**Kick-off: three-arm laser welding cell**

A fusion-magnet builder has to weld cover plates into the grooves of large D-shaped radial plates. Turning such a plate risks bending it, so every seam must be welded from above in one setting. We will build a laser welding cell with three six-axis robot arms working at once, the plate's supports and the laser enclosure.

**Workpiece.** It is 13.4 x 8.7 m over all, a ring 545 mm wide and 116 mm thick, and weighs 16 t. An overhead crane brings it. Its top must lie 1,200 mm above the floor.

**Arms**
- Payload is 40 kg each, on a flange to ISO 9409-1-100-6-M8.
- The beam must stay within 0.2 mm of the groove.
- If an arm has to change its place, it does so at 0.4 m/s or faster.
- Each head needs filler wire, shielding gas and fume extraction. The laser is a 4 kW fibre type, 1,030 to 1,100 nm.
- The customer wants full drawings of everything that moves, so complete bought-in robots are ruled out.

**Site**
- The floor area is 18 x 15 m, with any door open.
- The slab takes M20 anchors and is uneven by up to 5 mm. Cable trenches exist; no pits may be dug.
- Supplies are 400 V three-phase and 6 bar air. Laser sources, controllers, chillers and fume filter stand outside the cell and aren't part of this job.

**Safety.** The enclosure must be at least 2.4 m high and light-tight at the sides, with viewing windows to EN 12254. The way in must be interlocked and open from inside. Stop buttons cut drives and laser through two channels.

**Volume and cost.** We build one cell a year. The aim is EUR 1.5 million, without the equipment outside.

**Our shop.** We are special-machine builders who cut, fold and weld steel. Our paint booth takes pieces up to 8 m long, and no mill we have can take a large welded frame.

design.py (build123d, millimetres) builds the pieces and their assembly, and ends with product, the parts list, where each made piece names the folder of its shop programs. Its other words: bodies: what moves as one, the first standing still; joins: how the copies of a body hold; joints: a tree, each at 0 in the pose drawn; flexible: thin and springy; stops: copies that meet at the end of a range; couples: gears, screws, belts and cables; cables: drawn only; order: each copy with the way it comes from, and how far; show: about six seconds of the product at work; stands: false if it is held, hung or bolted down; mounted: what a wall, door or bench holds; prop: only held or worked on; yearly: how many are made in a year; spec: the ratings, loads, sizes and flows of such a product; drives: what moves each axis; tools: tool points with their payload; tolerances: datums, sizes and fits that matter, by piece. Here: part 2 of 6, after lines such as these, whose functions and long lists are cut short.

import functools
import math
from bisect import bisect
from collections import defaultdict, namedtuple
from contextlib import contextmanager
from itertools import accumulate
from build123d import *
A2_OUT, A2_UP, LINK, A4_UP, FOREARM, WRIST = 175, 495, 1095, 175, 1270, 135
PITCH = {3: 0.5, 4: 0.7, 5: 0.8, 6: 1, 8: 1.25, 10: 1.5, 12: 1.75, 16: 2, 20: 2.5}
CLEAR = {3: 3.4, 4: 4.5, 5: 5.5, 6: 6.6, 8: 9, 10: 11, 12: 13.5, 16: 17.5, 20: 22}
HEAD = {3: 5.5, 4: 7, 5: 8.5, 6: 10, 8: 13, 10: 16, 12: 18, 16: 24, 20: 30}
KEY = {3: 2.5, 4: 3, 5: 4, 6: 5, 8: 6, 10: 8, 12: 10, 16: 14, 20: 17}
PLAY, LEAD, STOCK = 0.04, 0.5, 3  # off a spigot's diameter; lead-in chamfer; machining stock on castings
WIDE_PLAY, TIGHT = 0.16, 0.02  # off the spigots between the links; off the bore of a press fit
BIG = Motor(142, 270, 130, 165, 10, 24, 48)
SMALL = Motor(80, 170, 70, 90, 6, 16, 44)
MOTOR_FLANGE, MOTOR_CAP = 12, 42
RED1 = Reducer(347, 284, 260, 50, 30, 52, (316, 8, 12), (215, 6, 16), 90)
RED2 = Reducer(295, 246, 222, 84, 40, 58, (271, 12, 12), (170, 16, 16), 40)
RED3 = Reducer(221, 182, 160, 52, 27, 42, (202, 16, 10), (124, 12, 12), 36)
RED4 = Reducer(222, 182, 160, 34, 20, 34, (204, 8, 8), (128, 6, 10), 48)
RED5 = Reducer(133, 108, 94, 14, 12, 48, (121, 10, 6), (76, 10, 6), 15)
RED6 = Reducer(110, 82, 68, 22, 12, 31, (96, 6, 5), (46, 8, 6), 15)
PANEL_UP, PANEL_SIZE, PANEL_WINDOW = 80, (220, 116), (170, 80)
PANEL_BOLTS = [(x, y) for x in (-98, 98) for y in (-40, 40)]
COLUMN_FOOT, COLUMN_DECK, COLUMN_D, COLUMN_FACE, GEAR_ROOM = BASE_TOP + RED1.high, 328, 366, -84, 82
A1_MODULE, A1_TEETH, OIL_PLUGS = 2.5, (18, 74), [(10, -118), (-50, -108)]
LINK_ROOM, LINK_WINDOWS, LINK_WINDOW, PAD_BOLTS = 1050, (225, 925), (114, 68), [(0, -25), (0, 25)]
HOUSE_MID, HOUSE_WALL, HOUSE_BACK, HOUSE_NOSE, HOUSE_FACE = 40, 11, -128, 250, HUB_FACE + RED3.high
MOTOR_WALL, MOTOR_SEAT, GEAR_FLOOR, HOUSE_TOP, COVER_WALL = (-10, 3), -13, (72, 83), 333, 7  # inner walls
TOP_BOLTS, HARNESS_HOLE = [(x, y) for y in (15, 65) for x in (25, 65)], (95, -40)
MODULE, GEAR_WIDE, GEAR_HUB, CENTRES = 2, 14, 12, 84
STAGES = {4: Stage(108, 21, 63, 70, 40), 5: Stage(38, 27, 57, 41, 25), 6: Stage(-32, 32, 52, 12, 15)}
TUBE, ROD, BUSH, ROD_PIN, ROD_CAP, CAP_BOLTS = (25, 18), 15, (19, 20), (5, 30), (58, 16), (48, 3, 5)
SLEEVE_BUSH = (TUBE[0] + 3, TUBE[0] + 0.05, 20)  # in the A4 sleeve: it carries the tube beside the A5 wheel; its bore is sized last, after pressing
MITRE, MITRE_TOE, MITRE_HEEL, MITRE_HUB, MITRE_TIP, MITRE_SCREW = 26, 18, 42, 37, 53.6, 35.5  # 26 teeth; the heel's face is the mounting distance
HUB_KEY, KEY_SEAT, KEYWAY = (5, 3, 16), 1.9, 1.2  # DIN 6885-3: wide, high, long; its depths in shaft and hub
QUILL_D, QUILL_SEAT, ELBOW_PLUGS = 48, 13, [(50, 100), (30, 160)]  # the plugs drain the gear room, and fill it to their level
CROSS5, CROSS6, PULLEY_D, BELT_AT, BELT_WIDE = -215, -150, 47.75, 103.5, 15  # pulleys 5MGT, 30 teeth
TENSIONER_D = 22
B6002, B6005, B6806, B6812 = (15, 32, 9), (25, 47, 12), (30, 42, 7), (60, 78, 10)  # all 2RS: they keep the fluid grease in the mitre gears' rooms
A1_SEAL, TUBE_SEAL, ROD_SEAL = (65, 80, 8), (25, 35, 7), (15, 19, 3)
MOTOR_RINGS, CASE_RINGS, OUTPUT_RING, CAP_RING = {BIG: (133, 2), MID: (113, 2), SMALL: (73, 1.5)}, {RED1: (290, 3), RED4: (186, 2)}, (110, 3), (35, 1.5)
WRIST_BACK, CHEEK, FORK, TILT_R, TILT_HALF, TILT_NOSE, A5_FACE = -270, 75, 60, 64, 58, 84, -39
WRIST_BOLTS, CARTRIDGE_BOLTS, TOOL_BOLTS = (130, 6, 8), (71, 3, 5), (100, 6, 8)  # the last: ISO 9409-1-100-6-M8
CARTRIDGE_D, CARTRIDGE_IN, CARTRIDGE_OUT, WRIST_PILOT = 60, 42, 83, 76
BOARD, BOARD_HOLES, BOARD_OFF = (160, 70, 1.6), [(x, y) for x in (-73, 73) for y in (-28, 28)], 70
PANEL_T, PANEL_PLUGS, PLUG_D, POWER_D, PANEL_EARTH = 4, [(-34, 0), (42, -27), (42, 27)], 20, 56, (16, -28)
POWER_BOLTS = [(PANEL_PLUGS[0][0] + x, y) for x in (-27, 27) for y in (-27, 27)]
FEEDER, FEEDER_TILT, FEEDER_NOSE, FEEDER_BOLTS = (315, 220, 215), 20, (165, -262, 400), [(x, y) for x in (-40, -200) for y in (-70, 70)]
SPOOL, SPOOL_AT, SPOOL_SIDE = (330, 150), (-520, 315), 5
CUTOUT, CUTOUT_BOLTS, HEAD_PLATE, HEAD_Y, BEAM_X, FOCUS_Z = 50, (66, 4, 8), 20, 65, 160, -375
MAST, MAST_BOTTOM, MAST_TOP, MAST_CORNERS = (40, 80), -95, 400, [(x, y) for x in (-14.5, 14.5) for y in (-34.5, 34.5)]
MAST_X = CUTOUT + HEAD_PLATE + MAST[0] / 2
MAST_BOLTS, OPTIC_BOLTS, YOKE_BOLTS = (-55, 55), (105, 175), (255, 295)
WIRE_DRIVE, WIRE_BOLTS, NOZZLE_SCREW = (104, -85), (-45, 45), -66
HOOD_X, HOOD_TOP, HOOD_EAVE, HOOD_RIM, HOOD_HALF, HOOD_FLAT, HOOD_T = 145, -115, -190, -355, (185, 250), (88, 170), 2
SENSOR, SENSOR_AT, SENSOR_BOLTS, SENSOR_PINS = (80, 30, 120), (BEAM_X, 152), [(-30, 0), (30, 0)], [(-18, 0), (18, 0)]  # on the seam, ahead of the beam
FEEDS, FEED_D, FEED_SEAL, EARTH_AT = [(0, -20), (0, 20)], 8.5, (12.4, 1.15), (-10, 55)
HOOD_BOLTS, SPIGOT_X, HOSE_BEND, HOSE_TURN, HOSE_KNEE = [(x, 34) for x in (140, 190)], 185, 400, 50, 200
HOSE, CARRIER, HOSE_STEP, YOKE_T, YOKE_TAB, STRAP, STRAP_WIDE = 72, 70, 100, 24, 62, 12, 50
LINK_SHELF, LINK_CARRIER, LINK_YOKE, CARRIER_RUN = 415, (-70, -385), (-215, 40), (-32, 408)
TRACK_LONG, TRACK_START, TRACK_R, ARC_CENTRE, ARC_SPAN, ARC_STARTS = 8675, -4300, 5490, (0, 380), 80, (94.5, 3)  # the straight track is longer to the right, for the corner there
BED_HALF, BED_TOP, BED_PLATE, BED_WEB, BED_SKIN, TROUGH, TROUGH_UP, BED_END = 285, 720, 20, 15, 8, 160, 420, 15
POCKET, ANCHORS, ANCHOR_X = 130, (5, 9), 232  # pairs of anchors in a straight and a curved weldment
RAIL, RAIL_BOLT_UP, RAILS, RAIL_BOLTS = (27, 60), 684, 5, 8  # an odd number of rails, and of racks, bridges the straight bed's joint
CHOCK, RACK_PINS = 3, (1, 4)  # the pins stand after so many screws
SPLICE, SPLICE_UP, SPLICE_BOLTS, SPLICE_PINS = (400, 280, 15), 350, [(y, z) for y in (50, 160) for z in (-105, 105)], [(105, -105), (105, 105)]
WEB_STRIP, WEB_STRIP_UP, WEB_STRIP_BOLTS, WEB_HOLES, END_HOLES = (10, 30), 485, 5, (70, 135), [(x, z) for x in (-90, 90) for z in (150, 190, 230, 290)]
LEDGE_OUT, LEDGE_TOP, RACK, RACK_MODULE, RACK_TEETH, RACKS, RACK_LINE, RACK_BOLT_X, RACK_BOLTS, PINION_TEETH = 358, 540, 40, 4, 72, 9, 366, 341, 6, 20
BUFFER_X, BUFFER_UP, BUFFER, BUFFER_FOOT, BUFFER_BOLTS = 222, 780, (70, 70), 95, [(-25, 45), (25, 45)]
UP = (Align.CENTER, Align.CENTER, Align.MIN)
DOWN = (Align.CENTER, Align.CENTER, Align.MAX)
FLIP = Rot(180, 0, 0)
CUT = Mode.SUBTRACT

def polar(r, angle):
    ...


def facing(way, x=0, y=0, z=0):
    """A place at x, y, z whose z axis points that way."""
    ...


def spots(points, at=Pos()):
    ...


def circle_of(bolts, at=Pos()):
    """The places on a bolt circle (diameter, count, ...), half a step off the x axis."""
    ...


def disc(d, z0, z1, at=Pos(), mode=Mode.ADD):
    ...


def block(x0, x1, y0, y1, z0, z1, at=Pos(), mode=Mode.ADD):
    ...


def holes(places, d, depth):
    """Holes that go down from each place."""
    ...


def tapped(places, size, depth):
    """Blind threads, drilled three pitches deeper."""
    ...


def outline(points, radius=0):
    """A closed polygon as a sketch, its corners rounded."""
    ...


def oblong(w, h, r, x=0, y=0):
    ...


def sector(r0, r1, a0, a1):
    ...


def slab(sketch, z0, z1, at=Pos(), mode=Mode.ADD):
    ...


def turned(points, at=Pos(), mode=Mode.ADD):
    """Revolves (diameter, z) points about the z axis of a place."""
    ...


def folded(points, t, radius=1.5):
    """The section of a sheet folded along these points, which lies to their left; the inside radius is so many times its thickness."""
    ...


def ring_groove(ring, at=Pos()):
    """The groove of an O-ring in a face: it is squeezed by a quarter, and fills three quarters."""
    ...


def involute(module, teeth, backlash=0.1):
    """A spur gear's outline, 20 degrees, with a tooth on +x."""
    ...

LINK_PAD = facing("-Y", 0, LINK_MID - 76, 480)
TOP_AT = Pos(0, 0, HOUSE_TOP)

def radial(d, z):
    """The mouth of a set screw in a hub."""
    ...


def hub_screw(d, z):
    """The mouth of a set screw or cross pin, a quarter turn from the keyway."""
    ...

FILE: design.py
def key_place(d, z):
    """The middle of a key seat's floor in a shaft."""
    return radial(d - 2 * KEY_SEAT, z)


def key_shape(at=Pos(), mode=Mode.ADD):
    with BuildSketch() as key:
        SlotOverall(HUB_KEY[2], HUB_KEY[0], rotation=90)
    slab(key.sketch, 0, HUB_KEY[1], at, mode)


def make_key():
    with BuildPart() as part:
        key_shape()
    return part.part


def hub_bore(bore, hub, z, pinned=False):
    """A bore with its keyway and set screw, or with a cross pin."""
    disc(bore, -60, 60, mode=CUT)
    if pinned:
        holes([hub_screw(hub, z)], ROD_PIN[0], hub)
    else:
        block(0, bore / 2 + KEYWAY, -HUB_KEY[0] / 2, HUB_KEY[0] / 2, -60, 60, mode=CUT)
        holes([hub_screw(hub, z)], 6, hub / 2)


def make_o_ring(ring):
    """Its cord is drawn with eight facets"""
    bore, cord = ring
    with BuildPart() as part:
        turned([(bore + cord + 2 * x, z) for x, z in (polar(cord / 2, angle) for angle in range(0, 360, 45))])
    return part.part


def make_lip_seal(size):
    shaft, seat, wide = size
    with BuildPart() as part:
        turned([(seat + 0.1, 0), (seat + 0.1, wide), (shaft + 1, wide), (shaft, 0.4 * wide), (shaft, 0.2 * wide), (shaft + 1, 0)])
    return part.part


WHEEL_LONG, WHEEL_SCREW, MITRE_KEY = GEAR_WIDE + GEAR_HUB, GEAR_WIDE + GEAR_HUB / 2, (MITRE_TOE + MITRE_HEEL) / 2


def make_wheel(stage):
    with BuildPart() as part:
        slab(involute(MODULE, stage.wheel), 0, GEAR_WIDE)
        disc(stage.bore + 20, GEAR_WIDE, WHEEL_LONG)
        hub_bore(stage.bore, stage.bore + 20, WHEEL_SCREW, stage.bore == ROD)
    return part.part


PINION_HUB, PINION_FROM, PINION_SCREW, PINION_COLLAR = B6806[0] - 0.2, 7, 19, (33, 2)


def pinion_hub(stage):
    """Diameters and heights from the motor's flange. Teeth that lie beyond the motor's shaft have a journal behind them."""
    start, (collar, wide) = stage.x - MOTOR_SEAT, PINION_COLLAR
    if start < SMALL.reach:
        return [(PINION_HUB, PINION_FROM), (PINION_HUB, start)]
    journal, back = B6806[0] + TIGHT / 2, start - wide - B6806[2]
    return [(PINION_HUB, PINION_FROM), (PINION_HUB, back - 1), (journal, back), (journal, start - wide), (collar, start - wide), (collar, start)]


def make_pinion(stage):
    """Drawn from the motor's flange."""
    start = stage.x - MOTOR_SEAT
    with BuildPart() as part:
        slab(involute(MODULE, stage.pinion), start, start + GEAR_WIDE)
        turned([(0, PINION_FROM), *pinion_hub(stage), (0, start)])
        disc(SMALL.shaft, 0, start + GEAR_WIDE, mode=CUT)
        holes([radial(PINION_HUB, PINION_SCREW)], 6, 11)
    return part.part


def quill_profile(stage):
    """Outside and inside, from the motor's flange."""
    end, foot, seat = stage.x - MOTOR_SEAT - PINION_COLLAR[1], SMALL.pilot - PLAY, B6806[1] - TIGHT
    return ([(foot, 3), (foot, QUILL_SEAT - LEAD), (foot - 2 * LEAD, QUILL_SEAT), (QUILL_D, QUILL_SEAT), (QUILL_D, end)],
            [(38, 3), (38, end - B6806[2]), (seat, end - B6806[2]), (seat, end - LEAD), (seat + 2 * LEAD, end)])


def make_quill(stage):
    """Carries a long pinion's bearing next to its teeth; the motor's pilot holds its foot down in the wall."""
    outside, inside = quill_profile(stage)
    with BuildPart() as part:
        turned(outside + inside[::-1])
        holes([radial(QUILL_D, PINION_SCREW)], 7, 8)  # for the set screw, and for oil
    return part.part


TUBE_END, ROD_END = FOREARM + CROSS5 - MITRE_TOE, FOREARM + CROSS6 - MITRE_TOE


TUBE_KEYS = [key_place(TUBE[0], z) for z in (WHEEL_LONG / 2, FOREARM + CROSS5 - MITRE_KEY - STAGES[5].x)]
ROD_START, BUSH_SEAT = MOTOR_SEAT + 0.5, (BUSH[0], BUSH[1] + ROD_SEAL[2])
ROD_PINS = [hub_screw(ROD, x - ROD_START) for x in (STAGES[6].x + WHEEL_SCREW, FOREARM + CROSS6 - MITRE_SCREW)]
# Each spacer takes a mitre gear's thrust to its bearing, and is ground to set the mesh
ROD_SPACER = (20, ROD + 0.2, STAGES[6].x - MOTOR_SEAT - B6002[2])
TUBE_CLIP = (27.2, 24.2, 1.2)  # snap ring SW 25, drawn without its gap
CLIP_END = FOREARM + WRIST_BACK + 5 - B6005[2] - STAGES[5].x  # behind the bearing, from the tube's rear end
TUBE_SPACER = (32, TUBE[0] + 0.2, CROSS5 - MITRE_HEEL - WRIST_BACK - 5)


def make_drive_tube():
    """A ground hollow shaft with a key seat, and a seat for a bush and a seal, at each end."""
    length = TUBE_END - STAGES[5].x
    with BuildPart() as part:
        add(make_sleeve(*TUBE, length))
        holes([FLIP, Pos(0, 0, length)], *BUSH_SEAT)
        add(Pos(0, 0, CLIP_END) * FLIP * make_sleeve(*TUBE_CLIP[:2], TUBE_CLIP[2] + 0.1), mode=CUT)
        for at in TUBE_KEYS:
            key_shape(at, CUT)
    return part.part


def make_drive_rod():
    """Wheel and mitre gear are pinned on; a screw in its end draws the wheel against spacer and bearing."""
    with BuildPart() as part:
        disc(ROD, 0, ROD_END - ROD_START)
        holes(ROD_PINS, ROD_PIN[0] - TIGHT, ROD)
        tapped([FLIP], 6, 13)
    return part.part


def make_rod_cap():
    """Holds the rod's bearing in the wall, and shuts the gear room."""
    with BuildPart() as part:
        disc(ROD_CAP[0], 0, ROD_CAP[1])
        disc(26, 0, 10, mode=CUT)
        ring_groove(CAP_RING, FLIP)
        holes(circle_of(CAP_BOLTS, Pos(0, 0, ROD_CAP[1])), CLEAR[5], ROD_CAP[1])
    return part.part


def make_sleeve(d, bore, length):
    """Spacers, bushes, bearing rings and other plain rounds."""
    with BuildPart() as part:
        disc(d, 0, length)
        if bore:
            disc(bore, 0, length, mode=CUT)
    return part.part


def make_bearing_ring(size, inner):
    d, outside, wide = size
    race = d + 0.32 * (outside - d)
    return make_sleeve(race, d, wide) if inner else make_sleeve(outside, race + 0.5, wide)


HUB_SEAT, JOURNAL = ROD - TIGHT / 2, ROD + TIGHT / 2
CROSS_SHAFT = [(ROD - 1, MITRE_TOE), (HUB_SEAT, MITRE_TOE + LEAD), (HUB_SEAT, CARTRIDGE_IN), (JOURNAL, CARTRIDGE_IN + LEAD), (JOURNAL, CARTRIDGE_IN + B6002[2]), (19, CARTRIDGE_IN + B6002[2]),
               (19, CARTRIDGE_OUT - B6002[2]), (JOURNAL, CARTRIDGE_OUT - B6002[2]), (JOURNAL, CARTRIDGE_OUT - LEAD), (HUB_SEAT, CARTRIDGE_OUT),
               (HUB_SEAT, BELT_AT + BELT_WIDE + 2 - LEAD), (ROD - 1, BELT_AT + BELT_WIDE + 2)]
CROSS_KEYS = [key_place(ROD, z) for z in (MITRE_KEY, BELT_AT + BELT_WIDE / 2)]


def make_cross_shaft():
    with BuildPart() as part:
        turned([(0, CROSS_SHAFT[0][1]), *CROSS_SHAFT, (0, CROSS_SHAFT[-1][1])])
        for at in CROSS_KEYS:
            key_shape(at, CUT)
    return part.part


CARTRIDGE_OUTSIDE = [(CARTRIDGE_D - 1, CARTRIDGE_IN), (CARTRIDGE_D + TIGHT, CARTRIDGE_IN + LEAD), (CARTRIDGE_D + TIGHT, CHEEK), (82, CHEEK), (82, CARTRIDGE_OUT)]
CARTRIDGE_INSIDE = [(B6002[1] + 1, CARTRIDGE_IN), (B6002[1] - TIGHT, CARTRIDGE_IN + LEAD), (B6002[1] - TIGHT, CARTRIDGE_IN + B6002[2]), (26, CARTRIDGE_IN + B6002[2]),
                    (26, CARTRIDGE_OUT - B6002[2]), (B6002[1] - TIGHT, CARTRIDGE_OUT - B6002[2]), (B6002[1] - TIGHT, CARTRIDGE_OUT - LEAD), (B6002[1] + 1, CARTRIDGE_OUT)]


def make_bearing_cartridge():
    with BuildPart() as part:
        turned(CARTRIDGE_OUTSIDE + CARTRIDGE_INSIDE[::-1])
        holes(circle_of(CARTRIDGE_BOLTS, Pos(0, 0, CARTRIDGE_OUT)), CLEAR[5], CARTRIDGE_OUT - CHEEK)
    return part.part


FLANGE_T = WRIST - TILT_NOSE - RED6.high
FLANGE_OUTSIDE = [(82, -FLANGE_T - 3), (82, -14), (123, -14), (125, -13), (125, -1), (123, 0)]
FLANGE_INSIDE = [(RED6.out, -FLANGE_T - 3), (RED6.out, -FLANGE_T), (26, -FLANGE_T), (26, -11), (63, -11), (63, -LEAD), (64, 0)]


def make_tool_flange():
    """Its face is ISO 9409-1-100-6-M8."""
    with BuildPart() as part:
        turned(FLANGE_OUTSIDE + FLANGE_INSIDE[::-1])
        holes(circle_of(TOOL_BOLTS) + [Pos(TOOL_BOLTS[0] / 2, 0)], 8, 14)
        holes(circle_of(RED6.out_bolts), CLEAR[6], FLANGE_T)
    return part.part


def mitre_gap():
    """A tooth gap on +x. It tapers toward the apex from the back cone, where it is that of a spur gear."""
    pitch, pressure = MITRE * math.sqrt(2), math.radians(20)
    base = pitch * math.cos(pressure)
    roll = lambda r: math.tan(math.acos(min(base / r, 1))) - math.acos(min(base / r, 1))
    flank = [polar(r, math.degrees((math.pi * MODULE / 2 + 0.1) / (2 * pitch) + roll(r) - roll(pitch))) for r in (pitch + k * MODULE for k in (-1.25, -0.6, 0, 0.6, 1.25))]
    points = [(x - pitch, y) for x, y in flank] + [(x - pitch, -y) for x, y in flank[::-1]]
    toe, heel = ([Vector(MITRE + up / math.sqrt(2), y, MITRE - up / math.sqrt(2)) * share for up, y in points] for share in (0.55, 1.1))
    sides = [(toe[k - 1], toe[k], heel[k], heel[k - 1]) for k in range(len(points))]
    return Solid(Shell([Face(Wire.make_polygon(corners)) for corners in (toe, heel, *sides)]))


def make_mitre_gear(bore, pinned=False):
    """Straight teeth, whose thrust always goes to the heel; the apex at the origin, a tooth on +x."""
    rise, back, toe = MODULE / math.sqrt(2), MITRE_HEEL - 1, MITRE_TOE / MITRE
    with BuildPart() as part:
        turned([(0, MITRE_TOE), (2 * MITRE_TOE, MITRE_TOE), (2 * toe * (MITRE + rise), toe * (MITRE - rise)), (MITRE_TIP, MITRE_TIP / 2 * (MITRE - rise) / (MITRE + rise)),
                (MITRE_TIP, 2 * MITRE - MITRE_TIP / 2), (44, MITRE + 4), (MITRE_HUB, MITRE + 4), (MITRE_HUB, back), (bore + 5, back), (bore + 5, MITRE_HEEL), (0, MITRE_HEEL)])
        with PolarLocations(0, MITRE, 180 / MITRE):
            add(mitre_gap(), mode=CUT)
        hub_bore(bore, MITRE_HUB, MITRE_SCREW, pinned)
    return part.part


def make_pulley():
    with BuildPart() as part:
        d, w = PULLEY_D - 1.2, BELT_WIDE
        turned([(ROD, -2), (52, -2), (52, -0.5), (d, -0.5), (d, w + 0.5), (52, w + 0.5), (52, w + 2), (ROD, w + 2)])
        hub_bore(ROD, d, w / 2)
    return part.part


def make_belt_tensioner():
    with BuildPart() as part:
        low = BELT_AT - CHEEK - 1
        turned([(0, -12), (8, -12), (8, 0), (16, 0), (16, low), (TENSIONER_D, low), (TENSIONER_D, low + BELT_WIDE + 2), (0, low + BELT_WIDE + 2)])
        socket(5, low + BELT_WIDE + 2, 5)
    return part.part


def make_belt(centres):
    with BuildPart() as part:
        with BuildSketch():
            with Locations((centres / 2, 0)):
                SlotCenterToCenter(-centres, PULLEY_D + 2.4)
                SlotCenterToCenter(-centres, PULLEY_D - 1.15, mode=CUT)
        extrude(amount=BELT_WIDE)
    return part.part


# ======================================================================== Motors and reducers
def make_motor_case(m):
    end = MOTOR_CAP - m.length
    with BuildPart() as part:
        slab(oblong(m.square, m.square, 0.16 * m.square), end, 0)
        for angle in (45, 135, 225, 315):
            block(m.pcd / 2 - HEAD[m.screw] / 2 - 2, m.square, -m.square, m.square, end, -MOTOR_FLANGE, Rot(0, 0, angle), CUT)
        disc(m.pilot - PLAY, 0, 3)
        disc(m.shaft + 0.1, end, 3, mode=CUT)
        disc(0.8 * m.square, end, -18, mode=CUT)
        holes(circle_of((m.pcd, 4)), CLEAR[m.screw], MOTOR_FLANGE)
        ring_groove(MOTOR_RINGS[m])
    return part.part


def make_motor_stator(m):
    with BuildPart() as part:
        end = MOTOR_CAP - m.length + 32
        turned([(0.45 * m.square, -30), (0.52 * m.square, -20), (0.74 * m.square, -20), (0.8 * m.square, -30),
                (0.8 * m.square, end + 10), (0.74 * m.square, end), (0.52 * m.square, end), (0.45 * m.square, end + 10)])
    return part.part


def make_motor_rotor(m):
    """The shaft's end has a flat, 1.5 deep."""
    with BuildPart() as part:
        disc(m.shaft - 0.02, 18 - m.length, m.reach)
        disc(0.45 * m.square - 1.5, MOTOR_CAP - m.length + 42, -30)
        disc(m.shaft + 8, MOTOR_CAP - m.length + 28.1, -18.1)
        block(m.shaft / 2 - 1.5, m.shaft, -m.shaft, m.shaft, 6, m.reach, mode=CUT)
    return part.part


def make_motor_brake(m):
    return make_sleeve(0.8 * m.square, m.shaft + 0.1, 28)


def make_motor_resolver(m):
    return make_sleeve(52, m.shaft + 0.5, 22)


def motor_socket(m):
    """The mouth of the keyed socket for power, brake and resolver."""
    return facing("-Z", z=-m.length - 10) if m is SMALL else facing("-X", -m.square / 2 - 8, 0, MOTOR_CAP / 2 - m.length)


def make_motor_cap(m):
    with BuildPart() as part:
        slab(oblong(0.94 * m.square, 0.94 * m.square, 0.42 * m.square), -m.length, MOTOR_CAP - m.length)
        fillet(part.edges().group_by(Axis.Z)[0], 6)
        disc(26, -16, 0, motor_socket(m))
        disc(0.74 * m.square, 6 - m.length, MOTOR_CAP - m.length, mode=CUT)
    return part.part


def rear_of(red):
    """Where the output carrier ends: A2 and A3 have a rear wall that carries the motor."""
    return -red.back + (20 if red in (RED2, RED3) else 0)


def make_reducer_case(red, motor=None):
    with BuildPart() as part:
        disc(red.spigot - WIDE_PLAY, -red.back, red.high - 4)
        disc(red.d, 0, red.flange)
        disc(red.out + 0.06, rear_of(red) - 1, red.high, mode=CUT)
        disc(red.out + 8.1, -0.05, red.flange + 0.05, mode=CUT)  # main bearings
        holes(circle_of(red.case_bolts, Pos(0, 0, red.flange)), CLEAR[red.case_bolts[2]], red.flange)
        if red in CASE_RINGS:
            ring_groove(CASE_RINGS[red], FLIP)
        if motor:
            disc(motor.pilot, -red.back, 0, mode=CUT)
            holes(circle_of((motor.pcd, 4), Pos(0, 0, -red.back) * FLIP), motor.screw, 16)
    return part.part


THROUGH_GRIP = {RED4: 22, RED5: 21}


def make_reducer_output(red):
    size = red.out_bolts[2]
    with BuildPart() as part:
        disc(red.out - WIDE_PLAY, rear_of(red), red.high)
        disc(red.out + 8, 0, red.flange)
        disc(red.bore + 0.1, -red.back, red.high, mode=CUT)
        disc(red.bore + 8.1, 1.95, 10.05, mode=CUT)
        if red is RED1:
            ring_groove(OUTPUT_RING, Pos(0, 0, red.high))
        if red in THROUGH_GRIP:
            holes(circle_of(red.out_bolts, Pos(0, 0, red.high)), CLEAR[size], 100)
            holes(circle_of(red.out_bolts, Pos(0, 0, red.high - THROUGH_GRIP[red])), HEAD[size] + 1, 100)
        else:
            holes(circle_of(red.out_bolts, Pos(0, 0, red.high)), size, 2 * size)
    return part.part


def flatted_bore(m, z0, z1, tight=0):
    with BuildSketch() as hole:
        Circle(m.shaft / 2 - tight)
        with Locations((m.shaft - 1.48, 0)):
            Rectangle(m.shaft, m.shaft, mode=CUT)
    slab(hole.sketch, z0, z1, mode=CUT)


A1_GEAR = (-78, -58)


def make_reducer_input(red, motor=None):
    with BuildPart() as part:
        disc(red.bore, -red.back + (8 if motor else 0), red.high - 4)
        disc(red.bore + 8, 2, 10)
        if motor:
            flatted_bore(motor, -red.back, motor.reach - red.back + 1)
        elif red is RED1:
            disc(red.bore, A1_GEAR[1], -red.back)
            slab(involute(A1_MODULE, A1_TEETH[1]), *A1_GEAR)
            disc(70, -100, 100, mode=CUT)
        elif red is RED4:
            disc(STAGES[4].bore - 0.02, STAGES[4].x - HOUSE_NOSE, -red.back)
            disc(STAGES[4].bore + 6, STAGES[4].x + WHEEL_LONG - HOUSE_NOSE, -red.back)
            key_shape(key_place(STAGES[4].bore, STAGES[4].x + WHEEL_LONG / 2 - HOUSE_NOSE))
            disc(SLEEVE_BUSH[0], -200, 100, mode=CUT)
            disc(TUBE_SEAL[1], red.high - 4 - TUBE_SEAL[2], red.high, mode=CUT)
        elif red is RED5:
            pulley = RED5.high - A5_FACE - BELT_AT
            disc(ROD, pulley - BELT_WIDE - 2, -red.back)
            key_shape(key_place(ROD, pulley - BELT_WIDE / 2))
        else:
            disc(ROD, MITRE_TOE - TILT_NOSE, -red.back)
            disc(ROD + 5, MITRE_HEEL - TILT_NOSE, -red.back - 1)
            key_shape(key_place(ROD, MITRE_KEY - TILT_NOSE))
    return part.part


def make_a1_pinion():
    with BuildPart() as part:
        slab(involute(A1_MODULE, A1_TEETH[0]), *(z + COLUMN_DECK - COLUMN_FOOT for z in A1_GEAR))
        flatted_bore(BIG, 0, 100, TIGHT)
    return part.part


# ======================================================================== Connector panel and board
PANEL_STUD = Pos(*PANEL_EARTH) * FLIP * Rot(0, 0, 90)


def make_connector_panel():
    with BuildPart() as part:
        slab(oblong(*PANEL_SIZE, 8), 0, PANEL_T)
        holes(spots(PANEL_BOLTS, Pos(0, 0, PANEL_T)), CLEAR[6], PANEL_T)
        holes(spots(PANEL_PLUGS[1:], Pos(0, 0, PANEL_T)), PLUG_D, PANEL_T)
        holes([Pos(*PANEL_PLUGS[0], PANEL_T)], POWER_D + 0.5, PANEL_T)
        holes(spots(BOARD_HOLES + POWER_BOLTS + [PANEL_EARTH], Pos(0, 0, PANEL_T)), 4, PANEL_T)
    return part.part


def make_panel_socket():
    with BuildPart() as part:
        turned([(0, -12), (PLUG_D, -12), (PLUG_D, 0), (36, 0), (36, 5), (30, 5), (30, 26), (0, 26)])
    return part.part


def make_power_socket():
    with BuildPart() as part:
        disc(POWER_D, -12, 26)
        slab(oblong(POWER_D + 12, POWER_D + 12, 5), 0, 4)
        holes(spots(POWER_BOLTS, Pos(-PANEL_PLUGS[0][0], 0, 4)), CLEAR[4], 4)
    return part.part


def make_earth_stud():
    with BuildPart() as part:
        turned([(0, -PANEL_T), (4, -PANEL_T), (4, 0), (10, 0), (10, 11), (0, 11)])
        disc(7, 0, 14, facing("+Y", 0, 0, 7))  # lug
    return part.part


def make_spacer():
    with BuildPart() as part:
        with BuildSketch():
            RegularPolygon(4, 6)
        extrude(amount=BOARD_OFF)
        disc(4, -PANEL_T, 0)
        holes([Pos(0, 0, BOARD_OFF)], 4, 10)
    return part.part


def make_measuring_board():
    with BuildPart() as part:
        block(-BOARD[0] / 2, BOARD[0] / 2, -BOARD[1] / 2, BOARD[1] / 2, 0, BOARD[2])
        holes(spots(BOARD_HOLES, Pos(0, 0, BOARD[2])), 4.3, BOARD[2])
    return part.part


# ======================================================================== Standard screws
def socket(size, top, depth):
    with BuildSketch() as key:
        RegularPolygon(size / 2, 6, major_radius=False)
    slab(key.sketch, top - depth, top, mode=CUT)


def make_screw(size, length):
    with BuildPart() as part:
        disc(size, -length, 0)
        disc(HEAD[size], 0, size)
        socket(KEY[size], size, 0.55 * size)
    return part.part


def make_countersunk_screw(size, length):
    with BuildPart() as part:
        turned([(0, 0), (2.24 * size, 0), (size, -0.62 * size), (size, -length), (0, -length)])
        socket(8, 0, 5)
    return part.part


def make_set_screw(size, length):
    with BuildPart() as part:
        turned([(0, 0), (size, 0), (size, 0.6 - length), (size - 1.2, -length), (0, -length)])
        socket(size / 2, 0, 0.39 * length)
    return part.part


def make_tapping_screw():
    with BuildPart() as part:
        turned([(0, 4), (6.1, 4), (9.1, 2.3), (9.1, 0), (4.8, 0), (4.8, -9.2), (1, -13), (0, -13)])
        socket(2.5, 4, 2)
    return part.part


# ======================================================================== Wire feeder
FEEDER_AT = Pos(*FEEDER_NOSE) * Rot(0, -FEEDER_TILT, 0)
SPOOL_SEAT = facing("-Y", SPOOL_AT[0], SPOOL_SIDE, SPOOL_AT[1])
FEEDER_SIDE = FEEDER_NOSE[1] + FEEDER[1] / 2 + 2


def make_feeder_bracket():
    with BuildPart() as part:
        slab(folded([(FEEDER_SIDE, 420), (FEEDER_SIDE, HOUSE_TOP), (95, HOUSE_TOP)], STRAP), -10, 160, facing("+X"))
        holes(spots(TOP_BOLTS, TOP_AT * Pos(0, 0, STRAP)), CLEAR[8], STRAP)
    return part.part


def make_feeder_shelf():
    with BuildPart() as part:
        slab(oblong(FEEDER[0], FEEDER[1] + 4, 6, -FEEDER[0] / 2), -STRAP, 0)
        holes(spots(FEEDER_BOLTS), CLEAR[8], STRAP)
    return part.part


def make_feeder():
    long, wide, high = FEEDER
    with BuildPart() as part:
        block(-long, 0, -wide / 2, wide / 2, 0, high)
        fillet(part.edges().filter_by(Axis.X), 6)
        slab(outline([(-long + 5, 0), (-long + 5, 80), (SPOOL_AT[0] + 60, 110), (SPOOL_AT[0] + 40, SPOOL_AT[1] + 35), (SPOOL_AT[0] - 40, SPOOL_AT[1] + 35), (-690, 110), (-690, 60)], 10),
             -SPOOL_SIDE - 27, -SPOOL_SIDE, facing("-Y"))
        slab(outline([(-long + 5, 0), (-long + 5, 80), (-690, 110), (-690, 60)]), -SPOOL_SIDE - 60, wide / 2 - 8, facing("-Y"))
        slab(oblong(170, 46, 12, -150, 110), -4, 0, facing("-Y", 0, -wide / 2), CUT)  # window of the feed rolls
        for x in (-60, -240):
            slab(oblong(50, 36, 5, x, -60), high, high + 5)  # lid hinges
        for y, z, d, out in ((-10, 45, 48, 45), (15, 165, 26, 30), (-65, 120, 30, 12), (65, 60, 34, 25)):
            disc(d, 0, out, facing("+X", 0, y, z))
        holes(spots(FEEDER_BOLTS, FLIP), 8, 16)
        holes([SPOOL_SEAT], 20, 22)
    return part.part


def make_spool_case():
    with BuildPart() as part:
        disc(SPOOL[0], -SPOOL[1] / 2, SPOOL[1] / 2)
        fillet(part.edges().filter_by(GeomType.CIRCLE), 22)
        disc(SPOOL[0] + 10, -6, 6)
        disc(70, 0, SPOOL[1] / 2 + 6)
        disc(20, -SPOOL[1] / 2 - 20, 0)
    return part.part


# ======================================================================== Hoses, yokes and their straps
YOKE_HOLES, CARRIER_SCREW = [(-YOKE_TAB, -14), (-YOKE_TAB, 14)], radial(HOSE + 22, YOKE_T / 2)


def make_yoke(rings):
    """Rings in a row along y, with a tab toward -x."""
    with BuildPart() as part:
        with BuildSketch():
            Rectangle(30, HOSE_STEP * (rings - 1) + 20)
            with Locations((-YOKE_TAB / 2 - 6, 0)):
                RectangleRounded(YOKE_TAB + 12, STRAP_WIDE, 6)
            with GridLocations(0, HOSE_STEP, 1, rings):
                Circle(HOSE / 2 + 11)
                Circle(HOSE / 2 + 2, mode=CUT)
        extrude(amount=YOKE_T)
        holes(spots(YOKE_HOLES, Pos(0, 0, YOKE_T)), CLEAR[6], YOKE_T)
        if rings == 1:
            holes([CARRIER_SCREW], 3.7, 10)
    return part.part


def along_tab(yoke, *xs):
    """Points of a strap that lies under a yoke's tab, seen from the right."""
    return [((yoke * Pos(x, 0, 0)).position.X, (yoke * Pos(x, 0, 0)).position.Z) for x in xs]


MAST_YOKE = Pos(420, TOP_BOLTS[0][1], 860) * Rot(0, -75, 0) * FLIP
HOSE_END = Pos(SPIGOT_X - HOSE_BEND, 0, HOSE_KNEE) * Rot(0, -HOSE_TURN, 0) * Pos(HOSE_BEND, 0, 0)
HEAD_YOKE = Pos(0, HEAD_Y, 0) * HOSE_END * Pos(0, 0, -YOKE_T)


def make_hose_mast():
    base = HOUSE_TOP + STRAP
    with BuildPart() as part:
        slab(folded([(5, base), (110, base), *along_tab(MAST_YOKE, -150, -YOKE_TAB + 14)], STRAP), -STRAP_WIDE / 2, STRAP_WIDE / 2, facing("-Y", 0, TOP_BOLTS[0][1]))
        holes(spots(TOP_BOLTS[:2], Pos(0, 0, base + STRAP)), CLEAR[8], STRAP)
        holes(spots(YOKE_HOLES, MAST_YOKE), 6, STRAP)
    return part.part


def make_head_strap():
    back = MAST_X - MAST[0] / 2
    tip, knee = along_tab(HEAD_YOKE, -YOKE_TAB + 14, -125)
    with BuildPart() as part:
        slab(folded([tip, knee, (back - STRAP, YOKE_BOLTS[1] + 35), (back - STRAP, YOKE_BOLTS[0] - 20)], STRAP), -STRAP_WIDE / 2, STRAP_WIDE / 2, facing("-Y", 0, HEAD_Y))
        holes([facing("+X", back, HEAD_Y, z) for z in YOKE_BOLTS], 8, STRAP)
        holes(spots(YOKE_HOLES, HEAD_YOKE), 6, STRAP)
    return part.part


LINK_YOKE_AT = Pos(*LINK_YOKE, LINK_SHELF) * Rot(0, 0, 180)
LINK_CLAMP_AT = Pos(*LINK_CARRIER, LINK_SHELF) * Rot(0, 0, -90)


def make_link_strap():
    face, under, reach = LINK_PAD.position.Y, LINK_SHELF - STRAP, LINK_YOKE[0] + YOKE_TAB
    with BuildPart() as part:
        slab(folded([(face - 72, under), (face, under), (face, 525)], STRAP), -STRAP_WIDE / 2, STRAP_WIDE / 2, facing("+X"))
        slab(outline([(0, face - 72), (0, face - 34), (reach + 26, face - 34), (reach + 26, LINK_YOKE[1] + 30), (reach - 14, LINK_YOKE[1] + 30), (reach - 14, face - 72)]), under, LINK_SHELF)
        holes(spots(PAD_BOLTS, LINK_PAD * Pos(0, 0, STRAP)), CLEAR[8], STRAP)
        holes(spots(YOKE_HOLES, LINK_YOKE_AT) + spots(YOKE_HOLES, LINK_CLAMP_AT), 6, STRAP)
    return part.part


def make_head_hose():
    """Corrugated, from the hood's spigot to the head's yoke."""
    start, pitch, bore = HOOD_TOP + 25, 22, HOSE - 10.5  # stretched 2.4 % over its spigot
    bend = Axis((SPIGOT_X - HOSE_BEND, 0, HOSE_KNEE), (0, -1, 0))
    on_bend = lambda ahead: [Pos(bend.position) * Rot(0, -a - ahead, 0) * Pos(HOSE_BEND, 0, 0) for a in range(1, HOSE_TURN - 5, 3)]
    with BuildPart() as part:
        disc(HOSE - 3, start, HOSE_KNEE + 9, Pos(SPIGOT_X, 0))
        with Locations(*on_bend(2.2)):
            Cylinder((HOSE - 3) / 2, 17)
        with Locations(*[Pos(SPIGOT_X, 0, z) for z in range(start + 6, HOSE_KNEE - 10, pitch)], *on_bend(0)):
            Cylinder(HOSE / 2 + 3, 9, align=UP)
        disc(HOSE - 1, -YOKE_T - 6, 0, HOSE_END)
        disc(HOSE + 4, -YOKE_T, 0, HOSE_END)
        disc(bore, start, HOSE_KNEE, Pos(SPIGOT_X, 0), CUT)
        revolve(Face(Wire.make_circle(bore / 2, Plane((SPIGOT_X, 0, HOSE_KNEE)))), bend, HOSE_TURN, mode=CUT)
    return part.part


def make_hose_clip():
    with BuildPart() as part:
        disc(HOSE - 1.6, 0, 9)
        block(-HOSE / 2 - 8, 0, -11, 11, 0, 9)  # housing of the worm
        disc(HOSE - 3, 0, 9, mode=CUT)
    return part.part


def make_link_carrier():
    """The straight run of the jointed cable carrier, from its clamp."""
    with BuildPart() as part:
        turned([(CARRIER - 14, z) for z in CARRIER_RUN[::-1]] + [(d, z + dz) for z in range(*CARRIER_RUN, 32) for d, dz in ((HOSE + 3.5, 0), (HOSE + 3.5, 24), (CARRIER - 8, 24), (CARRIER - 8, 32))][:-2])
        holes([CARRIER_SCREW], 5, 16)
    return part.part


def make_tray_carrier(radius, span):
    """The carrier's loop, lying in the round tray: rings, and straight necks between them."""
    rings = int(math.radians(span) * radius / 40)
    step = span / rings
    seat = lambda k: Rot(0, 0, k * step) * facing("+Y", radius, 0, CARRIER / 2)
    with BuildPart() as part:
        with Locations(*[seat(k + 0.5) for k in range(rings)]):
            Cylinder(CARRIER / 2, 26)
        with Locations(*[seat(k) for k in range(rings + 1)]):
            Cylinder(CARRIER / 2 - 6, 26)
    return part.part


# ======================================================================== Welding head
CUTOUT_AT = facing("+X")
PLATE_AT = facing("+X", CUTOUT + HEAD_PLATE)
MAST_AT = Pos(MAST_X, HEAD_Y, 0)


def make_collision_cutout():
    with BuildPart() as part:
        turned([(0, -4), (63 - PLAY, -4), (63 - PLAY, 0), (125, 0), (125, 14), (84, 14), (84, CUTOUT), (0, CUTOUT)])
        holes(circle_of(TOOL_BOLTS, Pos(0, 0, 14)), CLEAR[8], 14)
        holes([Pos(TOOL_BOLTS[0] / 2, 0, 14)], 8.02, 14)
        holes(circle_of(CUTOUT_BOLTS, Pos(0, 0, CUTOUT)), 8, 18)
    return part.part


def make_head_plate():
    with BuildPart() as part:
        slab(oblong(230, 140, 12, -5), -HEAD_PLATE, 0)
        holes(circle_of(CUTOUT_BOLTS), 15, 9)
        holes(circle_of(CUTOUT_BOLTS) + [Pos(WIRE_DRIVE[1], z) for z in WIRE_BOLTS], CLEAR[8], HEAD_PLATE)
        holes([Pos(HEAD_Y, z) for z in MAST_BOLTS], 8, HEAD_PLATE)
        tapped([Pos(*EARTH_AT)], 4, 8)
    return part.part


def mast_section():
    """Slotted profile 40 x 80 with two air feeds and a hollow core."""
    with BuildSketch() as section:
        Rectangle(*MAST)
        with Locations(*[Pos(x * 20, y * 20) * Rot(0, 0, 90 - 90 * x) for x in (-1, 1) for y in (-1, 1)], *[Pos(0, y * 40) * Rot(0, 0, 90 * y) for y in (-1, 1)]):
            add(outline([(1, -4), (1, 4), (-3, 4), (-3, 8), (-7, 8), (-12, 3), (-12, -3), (-7, -8), (-3, -8), (-3, -4)]), mode=CUT)
        add(outline([(15, 0), (5, 10), (-5, 10), (-15, 0), (-5, -10), (5, -10)]), mode=CUT)
        with Locations(*FEEDS):
            Circle(FEED_D / 2, mode=CUT)
    return section.sketch


def make_head_mast():
    with BuildPart() as part:
        slab(mast_section(), MAST_BOTTOM, MAST_TOP)
        holes([facing("+X", MAST[0] / 2, 0, z) for z in MAST_BOLTS + OPTIC_BOLTS + YOKE_BOLTS], CLEAR[8], MAST[0])
        tapped(spots(MAST_CORNERS, facing("-Z", z=MAST_BOTTOM)), 5, 13)
        holes(spots(FEEDS, Pos(0, 0, MAST_TOP)), 10, 13)
    return part.part


JET_BORE, JET_UP, JET_ENDS, JET_HALF, JET_ARM = 40, MAST_BOTTOM - 9, (MAST_X - 21, BEAM_X + 43), MAST[1] / 2 + 2, (105, 145, 17)

JET_PLENUM, JET_MOUTH, JET_CHANNEL, JET_SLOT = 122, 128, (52, 14), (50, 0.5, 134)  # the slot: the saw's diameter, width and deepest place
JET_DRILLINGS = (68, 52, 62)
JET_PLUGS = [facing("-Y", JET_PLENUM, -JET_HALF, JET_UP), facing("-X", JET_ENDS[0], 0, JET_UP), facing("-Y", MAST_X, -JET_HALF, JET_UP)]


def make_cross_jet():
    """Air comes down the mast's feeds, leaves a slot as a sheet wider than the beam's opening, and goes out of the channel's open end, above the hood.
    The arm holds the seam sensor to the optics."""
    (x0, x1), (near, far, half), (wide, deep), (saw, slot, saw_x) = JET_ENDS, JET_ARM, JET_CHANNEL, JET_SLOT
    y0, y1 = SENSOR_AT[1] - half, SENSOR_AT[1] + half
    with BuildPart() as part:
        slab(outline([(x0, -JET_HALF), (x1, -JET_HALF), (x1, JET_HALF), (far, JET_HALF), (far, y0), (x1, y0), (x1, y1), (near, y1), (near, JET_HALF), (x0, JET_HALF)], 9), HOOD_TOP, MAST_BOTTOM)
        slab(oblong(200, wide, 10, JET_MOUTH + 100), MAST_BOTTOM - deep, MAST_BOTTOM, mode=CUT)
        disc(saw, -slot / 2, slot / 2, Pos(saw_x, 0, JET_UP), CUT)
        disc(JET_BORE, HOOD_TOP, MAST_BOTTOM, Pos(BEAM_X, 0), CUT)
        corners = spots(MAST_CORNERS, facing("-Z", MAST_X, 0, HOOD_TOP))
        holes(corners, CLEAR[5], 20)
        holes(corners, 9.5, 6)
        holes([facing("-Z", x, side * y, HOOD_TOP) for x, y in HOOD_BOLTS for side in (-1, 1)], 6, 20)
        for d, deep in ((FEED_D, 16), FEED_SEAL):
            holes(spots(FEEDS, Pos(MAST_X, 0, MAST_BOTTOM)), d, deep)
        for at, deep in zip(JET_PLUGS, JET_DRILLINGS):
            holes([at], 8 - PITCH[8], deep)
        holes(JET_PLUGS, 8, 10)
        for points, d in ((SENSOR_BOLTS, CLEAR[6]), (SENSOR_PINS, ROD_PIN[0] - TIGHT), ([(0, 0)], 14)):
            holes(spots(points, Pos(*SENSOR_AT, MAST_BOTTOM)), d, 20)
    return part.part


def make_optics():
    front = MAST_X + MAST[0] / 2
    with BuildPart() as part:
        slab(oblong(80, 80, 8, BEAM_X), MAST_BOTTOM + 6, 200)
        block(front, BEAM_X, -30, 30, 85, 195)
        block(BEAM_X, BEAM_X + 46, -28, 28, -70, -52)  # cover-glass drawer
        turned([(0, 200), (66, 200), (66, 290), (52, 296), (52, 320), (34, 326), (34, 370), (16, 400), (0, 400)], Pos(BEAM_X, 0))
        disc(50, MAST_BOTTOM, MAST_BOTTOM + 24, Pos(BEAM_X, 0), CUT)
        holes([facing("-X", front, 0, z) for z in OPTIC_BOLTS], 8, 18)
    return part.part


def make_wire_drive():
    back = CUTOUT + HEAD_PLATE - WIRE_DRIVE[0]
    with BuildPart() as part:
        turned([(10, -60), (10, -90), (36, -90), (62, -70), (62, 170), (52, 176), (52, 200), (66, 206), (66, 300), (20, 300), (20, 278), (0, 278), (0, -60)])
        block(back, 0, -16, 16, -58, 60)
        holes([facing("-X", back, 0, z) for z in WIRE_BOLTS], 8, 14)
        holes([radial(62, NOZZLE_SCREW)], 6, 28)
    return part.part


ELBOW_TURN, ELBOW_R, ELBOW_BEND = 245, 110, 100
ELBOW_AT = Pos(*WIRE_DRIVE, 300) * Rot(0, 0, ELBOW_TURN)


def make_wire_elbow():
    with BuildPart() as part:
        revolve(Face(Wire.make_circle(26)), Axis((ELBOW_R, 0, 0), (0, 1, 0)), ELBOW_BEND)
        disc(20, -20, 0)
    return part.part


NOZZLE = (193, 58, 40, 140)  # straight, bend, its radius, and the straight that points at the focus
NOZZLE_AT = Pos(*WIRE_DRIVE, -60) * Rot(0, 0, math.degrees(math.atan2(HEAD_Y - WIRE_DRIVE[1], BEAM_X - WIRE_DRIVE[0])))


def make_wire_nozzle():
    """Brings filler wire and shielding gas to the focus."""
    first, angle, radius, last = NOZZLE
    with BuildPart() as part:
        with BuildLine(Plane.XZ) as path:
            Line((0, 0), (0, -first))
            arc = CenterArc((radius, -first), radius, 180, angle)
            Line(arc @ 1, arc @ 1 + (arc % 1) * last)
        with BuildSketch():
            Circle(5)
            Circle(3, mode=CUT)
        sweep(path=path.wire())
    return part.part


def make_seam_sensor():
    with BuildPart() as part:
        slab(oblong(*SENSOR[:2], 5), -SENSOR[2], 0)
        slab(oblong(56, 22, 4), -SENSOR[2], 2 - SENSOR[2], mode=CUT)
        holes(spots(SENSOR_BOLTS), 6, 14)
        holes(spots(SENSOR_PINS), ROD_PIN[0] + TIGHT, 12)
    return part.part


def make_air_fitting():
    with BuildPart() as part:
        turned([(6, -10), (10, -10), (10, 0), (15, 0), (15, 14), (12, 14), (12, 17), (8, 17), (8, 2), (6, 2)])
    return part.part


def make_feed_seal():
    with BuildPart() as part:
        Torus(5.25, 0.75)
    return part.part


def hip(top, eave, along, keep):
    """Trims a sloping facet square to its sheet, along the hip from top to eave; keep is the side that stays."""
    top, eave, along = Vector(top), Vector(eave), Vector(along) * -keep
    fall = (eave - top) - along * (eave - top).dot(along)
    normal = fall.cross(along).normalized()
    a, b = top + fall.normalized() * 3, eave - fall.normalized() * 3 - along * 3
    corners = [a - fall * 0.2, a, b, b + fall.normalized() * 6, b + fall.normalized() * 6 + along * 20, a - fall * 0.2 + along * ((eave - top).dot(along) + 20)]
    add(Solid.extrude(Face(Wire.make_polygon([p - normal * 30 for p in corners])), normal * 60), mode=CUT)


def make_hood_half(side):
    """From the seam at y = 0 toward that side."""
    (x1, y1), (x0, y0) = HOOD_HALF, HOOD_FLAT
    with BuildPart() as part:
        section = folded([(x1, HOOD_RIM), (x1, HOOD_EAVE), (x0, HOOD_TOP), (-x0, HOOD_TOP), (-x1, HOOD_EAVE), (-x1, HOOD_RIM)], HOOD_T)
        slab(section, *sorted((-side * 0.05, -side * y1)), facing("-Y"))
        block(-x0, x0, *sorted((side * y0, side * 400)), HOOD_TOP - 10, HOOD_TOP + 10, mode=CUT)
        for way in (-1, 1):
            hip((way * x0, side * y0, HOOD_TOP), (way * x1, side * y1, HOOD_EAVE), (0, 1, 0), -side)
        block(-x1, x1, *sorted((side * (y1 - 3), side * y1)), HOOD_EAVE - 10, HOOD_EAVE, mode=CUT)  # bend relief
        top = Pos(-HOOD_X, 0, HOOD_TOP)
        holes([top * Pos(BEAM_X, 0)], JET_BORE + 4, HOOD_T)
        holes([top * Pos(SPIGOT_X, side * HOSE_STEP)], 59, HOOD_T)
        holes(spots([(x, side * y) for x, y in HOOD_BOLTS], top), CLEAR[6], HOOD_T)
        if side > 0:
            slab(oblong(SENSOR[0] + 4, SENSOR[1] + 24, 5, 0, 10), -HOOD_T, 0, top * Pos(*SENSOR_AT), CUT)  # the hood comes off over the sensor
        else:
            holes([top * Pos(WIRE_DRIVE[0], WIRE_DRIVE[1] - HEAD_Y)], 14, HOOD_T)
    return part.part


def make_hood_end():
    (x1, y1), (x0, y0) = HOOD_HALF, HOOD_FLAT
    with BuildPart() as part:
        slab(folded([(y0, HOOD_TOP), (y1 + 0.05, HOOD_EAVE), (y1 + 0.05, HOOD_RIM)], HOOD_T), -x1, x1, facing("+X"))
        for way in (-1, 1):
            hip((way * x0, y0, HOOD_TOP), (way * x1, y1, HOOD_EAVE), (1, 0, 0), -way)
            block(*sorted((way * (x1 - 3), way * x1)), y1 - 10, y1 + 10, HOOD_EAVE - 10, HOOD_EAVE, mode=CUT)  # bend relief
    return part.part


# ======================================================================== Beds. A straight piece runs along +y; a curved one round the origin from +x.
RAIL_SEAT = BED_HALF + CHOCK
RAIL_FACE = RAIL_SEAT + RAIL[0]


def station(curved, share, x=0, z=0):
    """The place on a bed at that share of its length, x outward of its middle."""
    return Rot(0, 0, share * ARC_SPAN) * Pos(TRACK_R + x, 0, z) if curved else Pos(x, share * TRACK_LONG, z)


def moved_on(curved, share):
    return Rot(0, 0, share * ARC_SPAN) if curved else Pos(0, share * TRACK_LONG)


def weldment(curved):
    """The share of a bed that is welded as one: the straight bed is two, to go through the paint shop"""
    return 1 if curved else 0.5


def anchors(curved):
    return evenly(ANCHORS[curved], 0, weldment(curved))


def run(curved, x0, x1, z0, z1, start=0, end=None, mode=Mode.ADD):
    """A strip that follows the bed."""
    (x0, x1), end = sorted((x0, x1)), end or weldment(curved)
    if curved:
        slab(sector(TRACK_R + x0, TRACK_R + x1, start * ARC_SPAN, end * ARC_SPAN), z0, z1, mode=mode)
    else:
        block(x0, x1, start * TRACK_LONG, end * TRACK_LONG, z0, z1, mode=mode)


def evenly(count, start=0, end=1):
    return [start + (end - start) * (k + 0.5) / count for k in range(count)]


def share_of(curved, length, x=0):
    return length / (math.radians(ARC_SPAN) * (TRACK_R + x) if curved else TRACK_LONG)


def rack_share(curved):
    return share_of(curved, math.pi * RACK_MODULE * RACK_TEETH, RACK_LINE)


def rack_start(curved):
    return (1 - RACKS * rack_share(curved)) / 2


def buffer_places(curved, side, length=1):
    """At both ends of one wall, y toward the carriage."""
    return [station(curved, end * length, side * BUFFER_X, BED_TOP) * Rot(0, 0, 180 * end) for end in (0, 1)]


def make_sole(curved):
    with BuildPart() as part:
        run(curved, -BED_HALF, BED_HALF, 0, BED_PLATE)
        holes([station(curved, s, side * ANCHOR_X, BED_PLATE) for s in anchors(curved) for side in (-1, 1)], 20, BED_PLATE)
    return part.part


def on_side(curved, share, x, z):
    """A place on a bed's side that looks outward."""
    return station(curved, share, x, z) * Rot(0, math.copysign(90, x), 0)


def strip_screws(out):
    return [on_side(True, s, -BED_HALF - out, WEB_STRIP_UP) for s in evenly(RAILS * WEB_STRIP_BOLTS)]


def make_web(curved, side):
    face, length, half = side * (BED_HALF + 1), weldment(curved), share_of(curved, POCKET / 2)
    with BuildPart() as part:
        run(curved, side * (BED_HALF - BED_WEB), side * BED_HALF, BED_PLATE, BED_TOP - BED_PLATE)
        for s in anchors(curved):
            run(curved, -400, 400, 55, 55 + POCKET, s - half, s + half, CUT)
        holes([on_side(curved, s, face, RAIL_BOLT_UP) for s in evenly(RAILS * RAIL_BOLTS) if s < length], 12, BED_WEB + 2)
        if not curved:
            for d, points in ((16, SPLICE_BOLTS), (12, SPLICE_PINS)):
                holes([facing("+X", face, abs(end - y), SPLICE_UP + z) for y, z in points for end in (0, length * TRACK_LONG)], d, BED_WEB + 2)
        elif side < 0:
            holes(strip_screws(1), 8, BED_WEB + 2)
            holes([on_side(curved, (k - 0.05) / ANCHORS[curved], face, z) for k in range(1, ANCHORS[curved]) for z in WEB_HOLES], 14, BED_WEB + 2)
    return part.part


def make_web_strip():
    with BuildPart() as part:
        run(True, -BED_HALF, -BED_HALF - WEB_STRIP[0], WEB_STRIP_UP - WEB_STRIP[1] / 2, WEB_STRIP_UP + WEB_STRIP[1] / 2, 0, 1 / RAILS)
        holes(strip_screws(WEB_STRIP[0] + 1)[:WEB_STRIP_BOLTS], CLEAR[8], WEB_STRIP[0] + 2)
    return part.part


def splice_spots(points):
    return spots([(side * y, z) for y, z in points for side in (-1, 1)], Pos(0, 0, SPLICE[2]))


def make_splice_plate():
    """Joins the halves of the straight bed; its pins' holes are reamed when both are level."""
    with BuildPart() as part:
        slab(oblong(*SPLICE[:2], 15), 0, SPLICE[2])
        holes(splice_spots(SPLICE_BOLTS), CLEAR[16], SPLICE[2])
        holes(splice_spots(SPLICE_PINS), 12, SPLICE[2])
    return part.part


def make_trough_floor(curved):
    with BuildPart() as part:
        run(curved, BED_WEB - BED_HALF, BED_HALF - BED_WEB, TROUGH_UP, TROUGH_UP + BED_SKIN)
    return part.part


def make_trough_wall(curved, side):
    with BuildPart() as part:
        run(curved, side * TROUGH, side * (TROUGH + BED_SKIN), TROUGH_UP + BED_SKIN, BED_TOP - BED_PLATE)
    return part.part


def make_cap(curved, side):
    with BuildPart() as part:
        run(curved, side * TROUGH, side * (BED_HALF - 0.5), BED_TOP - BED_PLATE, BED_TOP)
        holes([at for end in buffer_places(curved, side, weldment(curved)) for at in spots(BUFFER_BOLTS, end)], 12, BED_PLATE)
        holes([station(curved, s, side * BUFFER_X, BED_TOP) for s in (0.205, weldment(curved) - 0.205)], 36, BED_PLATE)  # for lifting eyes
    return part.part


def rack_pins(curved, start, racks, z):
    shares = [start + (k + pin / RACK_BOLTS) * rack_share(curved) for k in range(racks) for pin in RACK_PINS]
    return [station(curved, s, RACK_BOLT_X, z) for s in shares]


def make_ledge(curved):
    racks = RACKS * weldment(curved)
    start, end = rack_start(curved), rack_start(curved) + racks * rack_share(curved)
    with BuildPart() as part:
        run(curved, BED_HALF, LEDGE_OUT, LEDGE_TOP - BED_PLATE, LEDGE_TOP, start, end)
        holes([station(curved, s, RACK_BOLT_X, LEDGE_TOP) for s in evenly(round(racks * RACK_BOLTS), start, end)], 10, BED_PLATE)
        holes(rack_pins(curved, start, RACKS, LEDGE_TOP)[:round(racks * len(RACK_PINS))], 8, BED_PLATE)
    return part.part


def make_bulkhead():
    with BuildPart() as part:
        block(BED_WEB - BED_HALF + 0.5, BED_HALF - BED_WEB - 0.5, BED_PLATE, TROUGH_UP, 0, BED_SKIN)
        disc(220, 0, BED_SKIN, Pos(0, 220), CUT)
    return part.part


def make_bed_end():
    with BuildPart() as part:
        block(-BED_HALF, BED_HALF, 0, BED_TOP, 0, BED_END)
        slab(oblong(2 * TROUGH, 2 * (BED_TOP - TROUGH_UP - BED_SKIN), 8, 0, BED_TOP), 0, BED_END, mode=CUT)
        holes(spots(END_HOLES, Pos(0, 0, BED_END)), 18, BED_END)
    return part.part


def rail_bolts(curved, side):
    return [on_side(curved, s, side * RAIL_FACE, RAIL_BOLT_UP) for s in evenly(RAIL_BOLTS, -0.5 / RAILS, 0.5 / RAILS)]


RAIL_SINK = 28


def make_rail(curved, side):
    """Bright bar, hardened, and ground where the load runs; drawn from its middle."""
    with BuildPart() as part:
        run(curved, side * RAIL_SEAT, side * RAIL_FACE, BED_TOP - RAIL[1], BED_TOP, -0.5 / RAILS, 0.5 / RAILS)
        mouths = [at * Pos(0, 0, 1) for at in rail_bolts(curved, side)]
        holes(mouths, CLEAR[12], RAIL[0] + 2)
        with Locations(*mouths):
            Cone(1, RAIL_SINK / 2 + 1, RAIL_SINK / 2, align=DOWN, mode=CUT)
    return part.part


def make_chock(curved, side):
    with BuildPart() as part:
        run(curved, side * BED_HALF, side * RAIL_SEAT, BED_TOP - RAIL[1], BED_TOP, 0, 1)
        run(curved, side * (BED_HALF - 0.5), side * RAIL_SEAT, BED_TOP - BED_PLATE, BED_TOP, 0, 1)
        holes([on_side(curved, s, side * RAIL_FACE, RAIL_BOLT_UP) for s in evenly(RAILS * RAIL_BOLTS)], CLEAR[12], 2 * RAIL[0])
    return part.part


def make_rack(curved):
    length, flank = rack_share(curved), math.tan(math.radians(20))
    top, root, half = 1.2 * RACK_MODULE, -1.25 * RACK_MODULE, math.pi * RACK_MODULE / 4 + 0.1
    gap = outline([(top, half + top * flank), (root, half + root * flank), (root, -half - root * flank), (top, -half - top * flank)])
    with BuildPart() as part:
        run(curved, RACK_LINE - RACK, RACK_LINE + RACK_MODULE, LEDGE_TOP, LEDGE_TOP + RACK, 0, length)
        extrude([(station(curved, s, RACK_LINE, LEDGE_TOP) * gap).face() for s in evenly(RACK_TEETH, 0, length)], RACK, dir=(0, 0, 1), mode=CUT)
        holes([station(curved, s, RACK_BOLT_X, LEDGE_TOP + RACK) for s in evenly(RACK_BOLTS, 0, length)], CLEAR[10], RACK)
        holes(rack_pins(curved, 0, 1, LEDGE_TOP + RACK), 8, RACK)
    return part.part


def make_anchor():
    with BuildPart() as part:
        disc(20, 0, 110)
        with BuildSketch(Plane.XY.offset(BED_PLATE)):
            RegularPolygon(22, 6)
        extrude(amount=60)
    return part.part
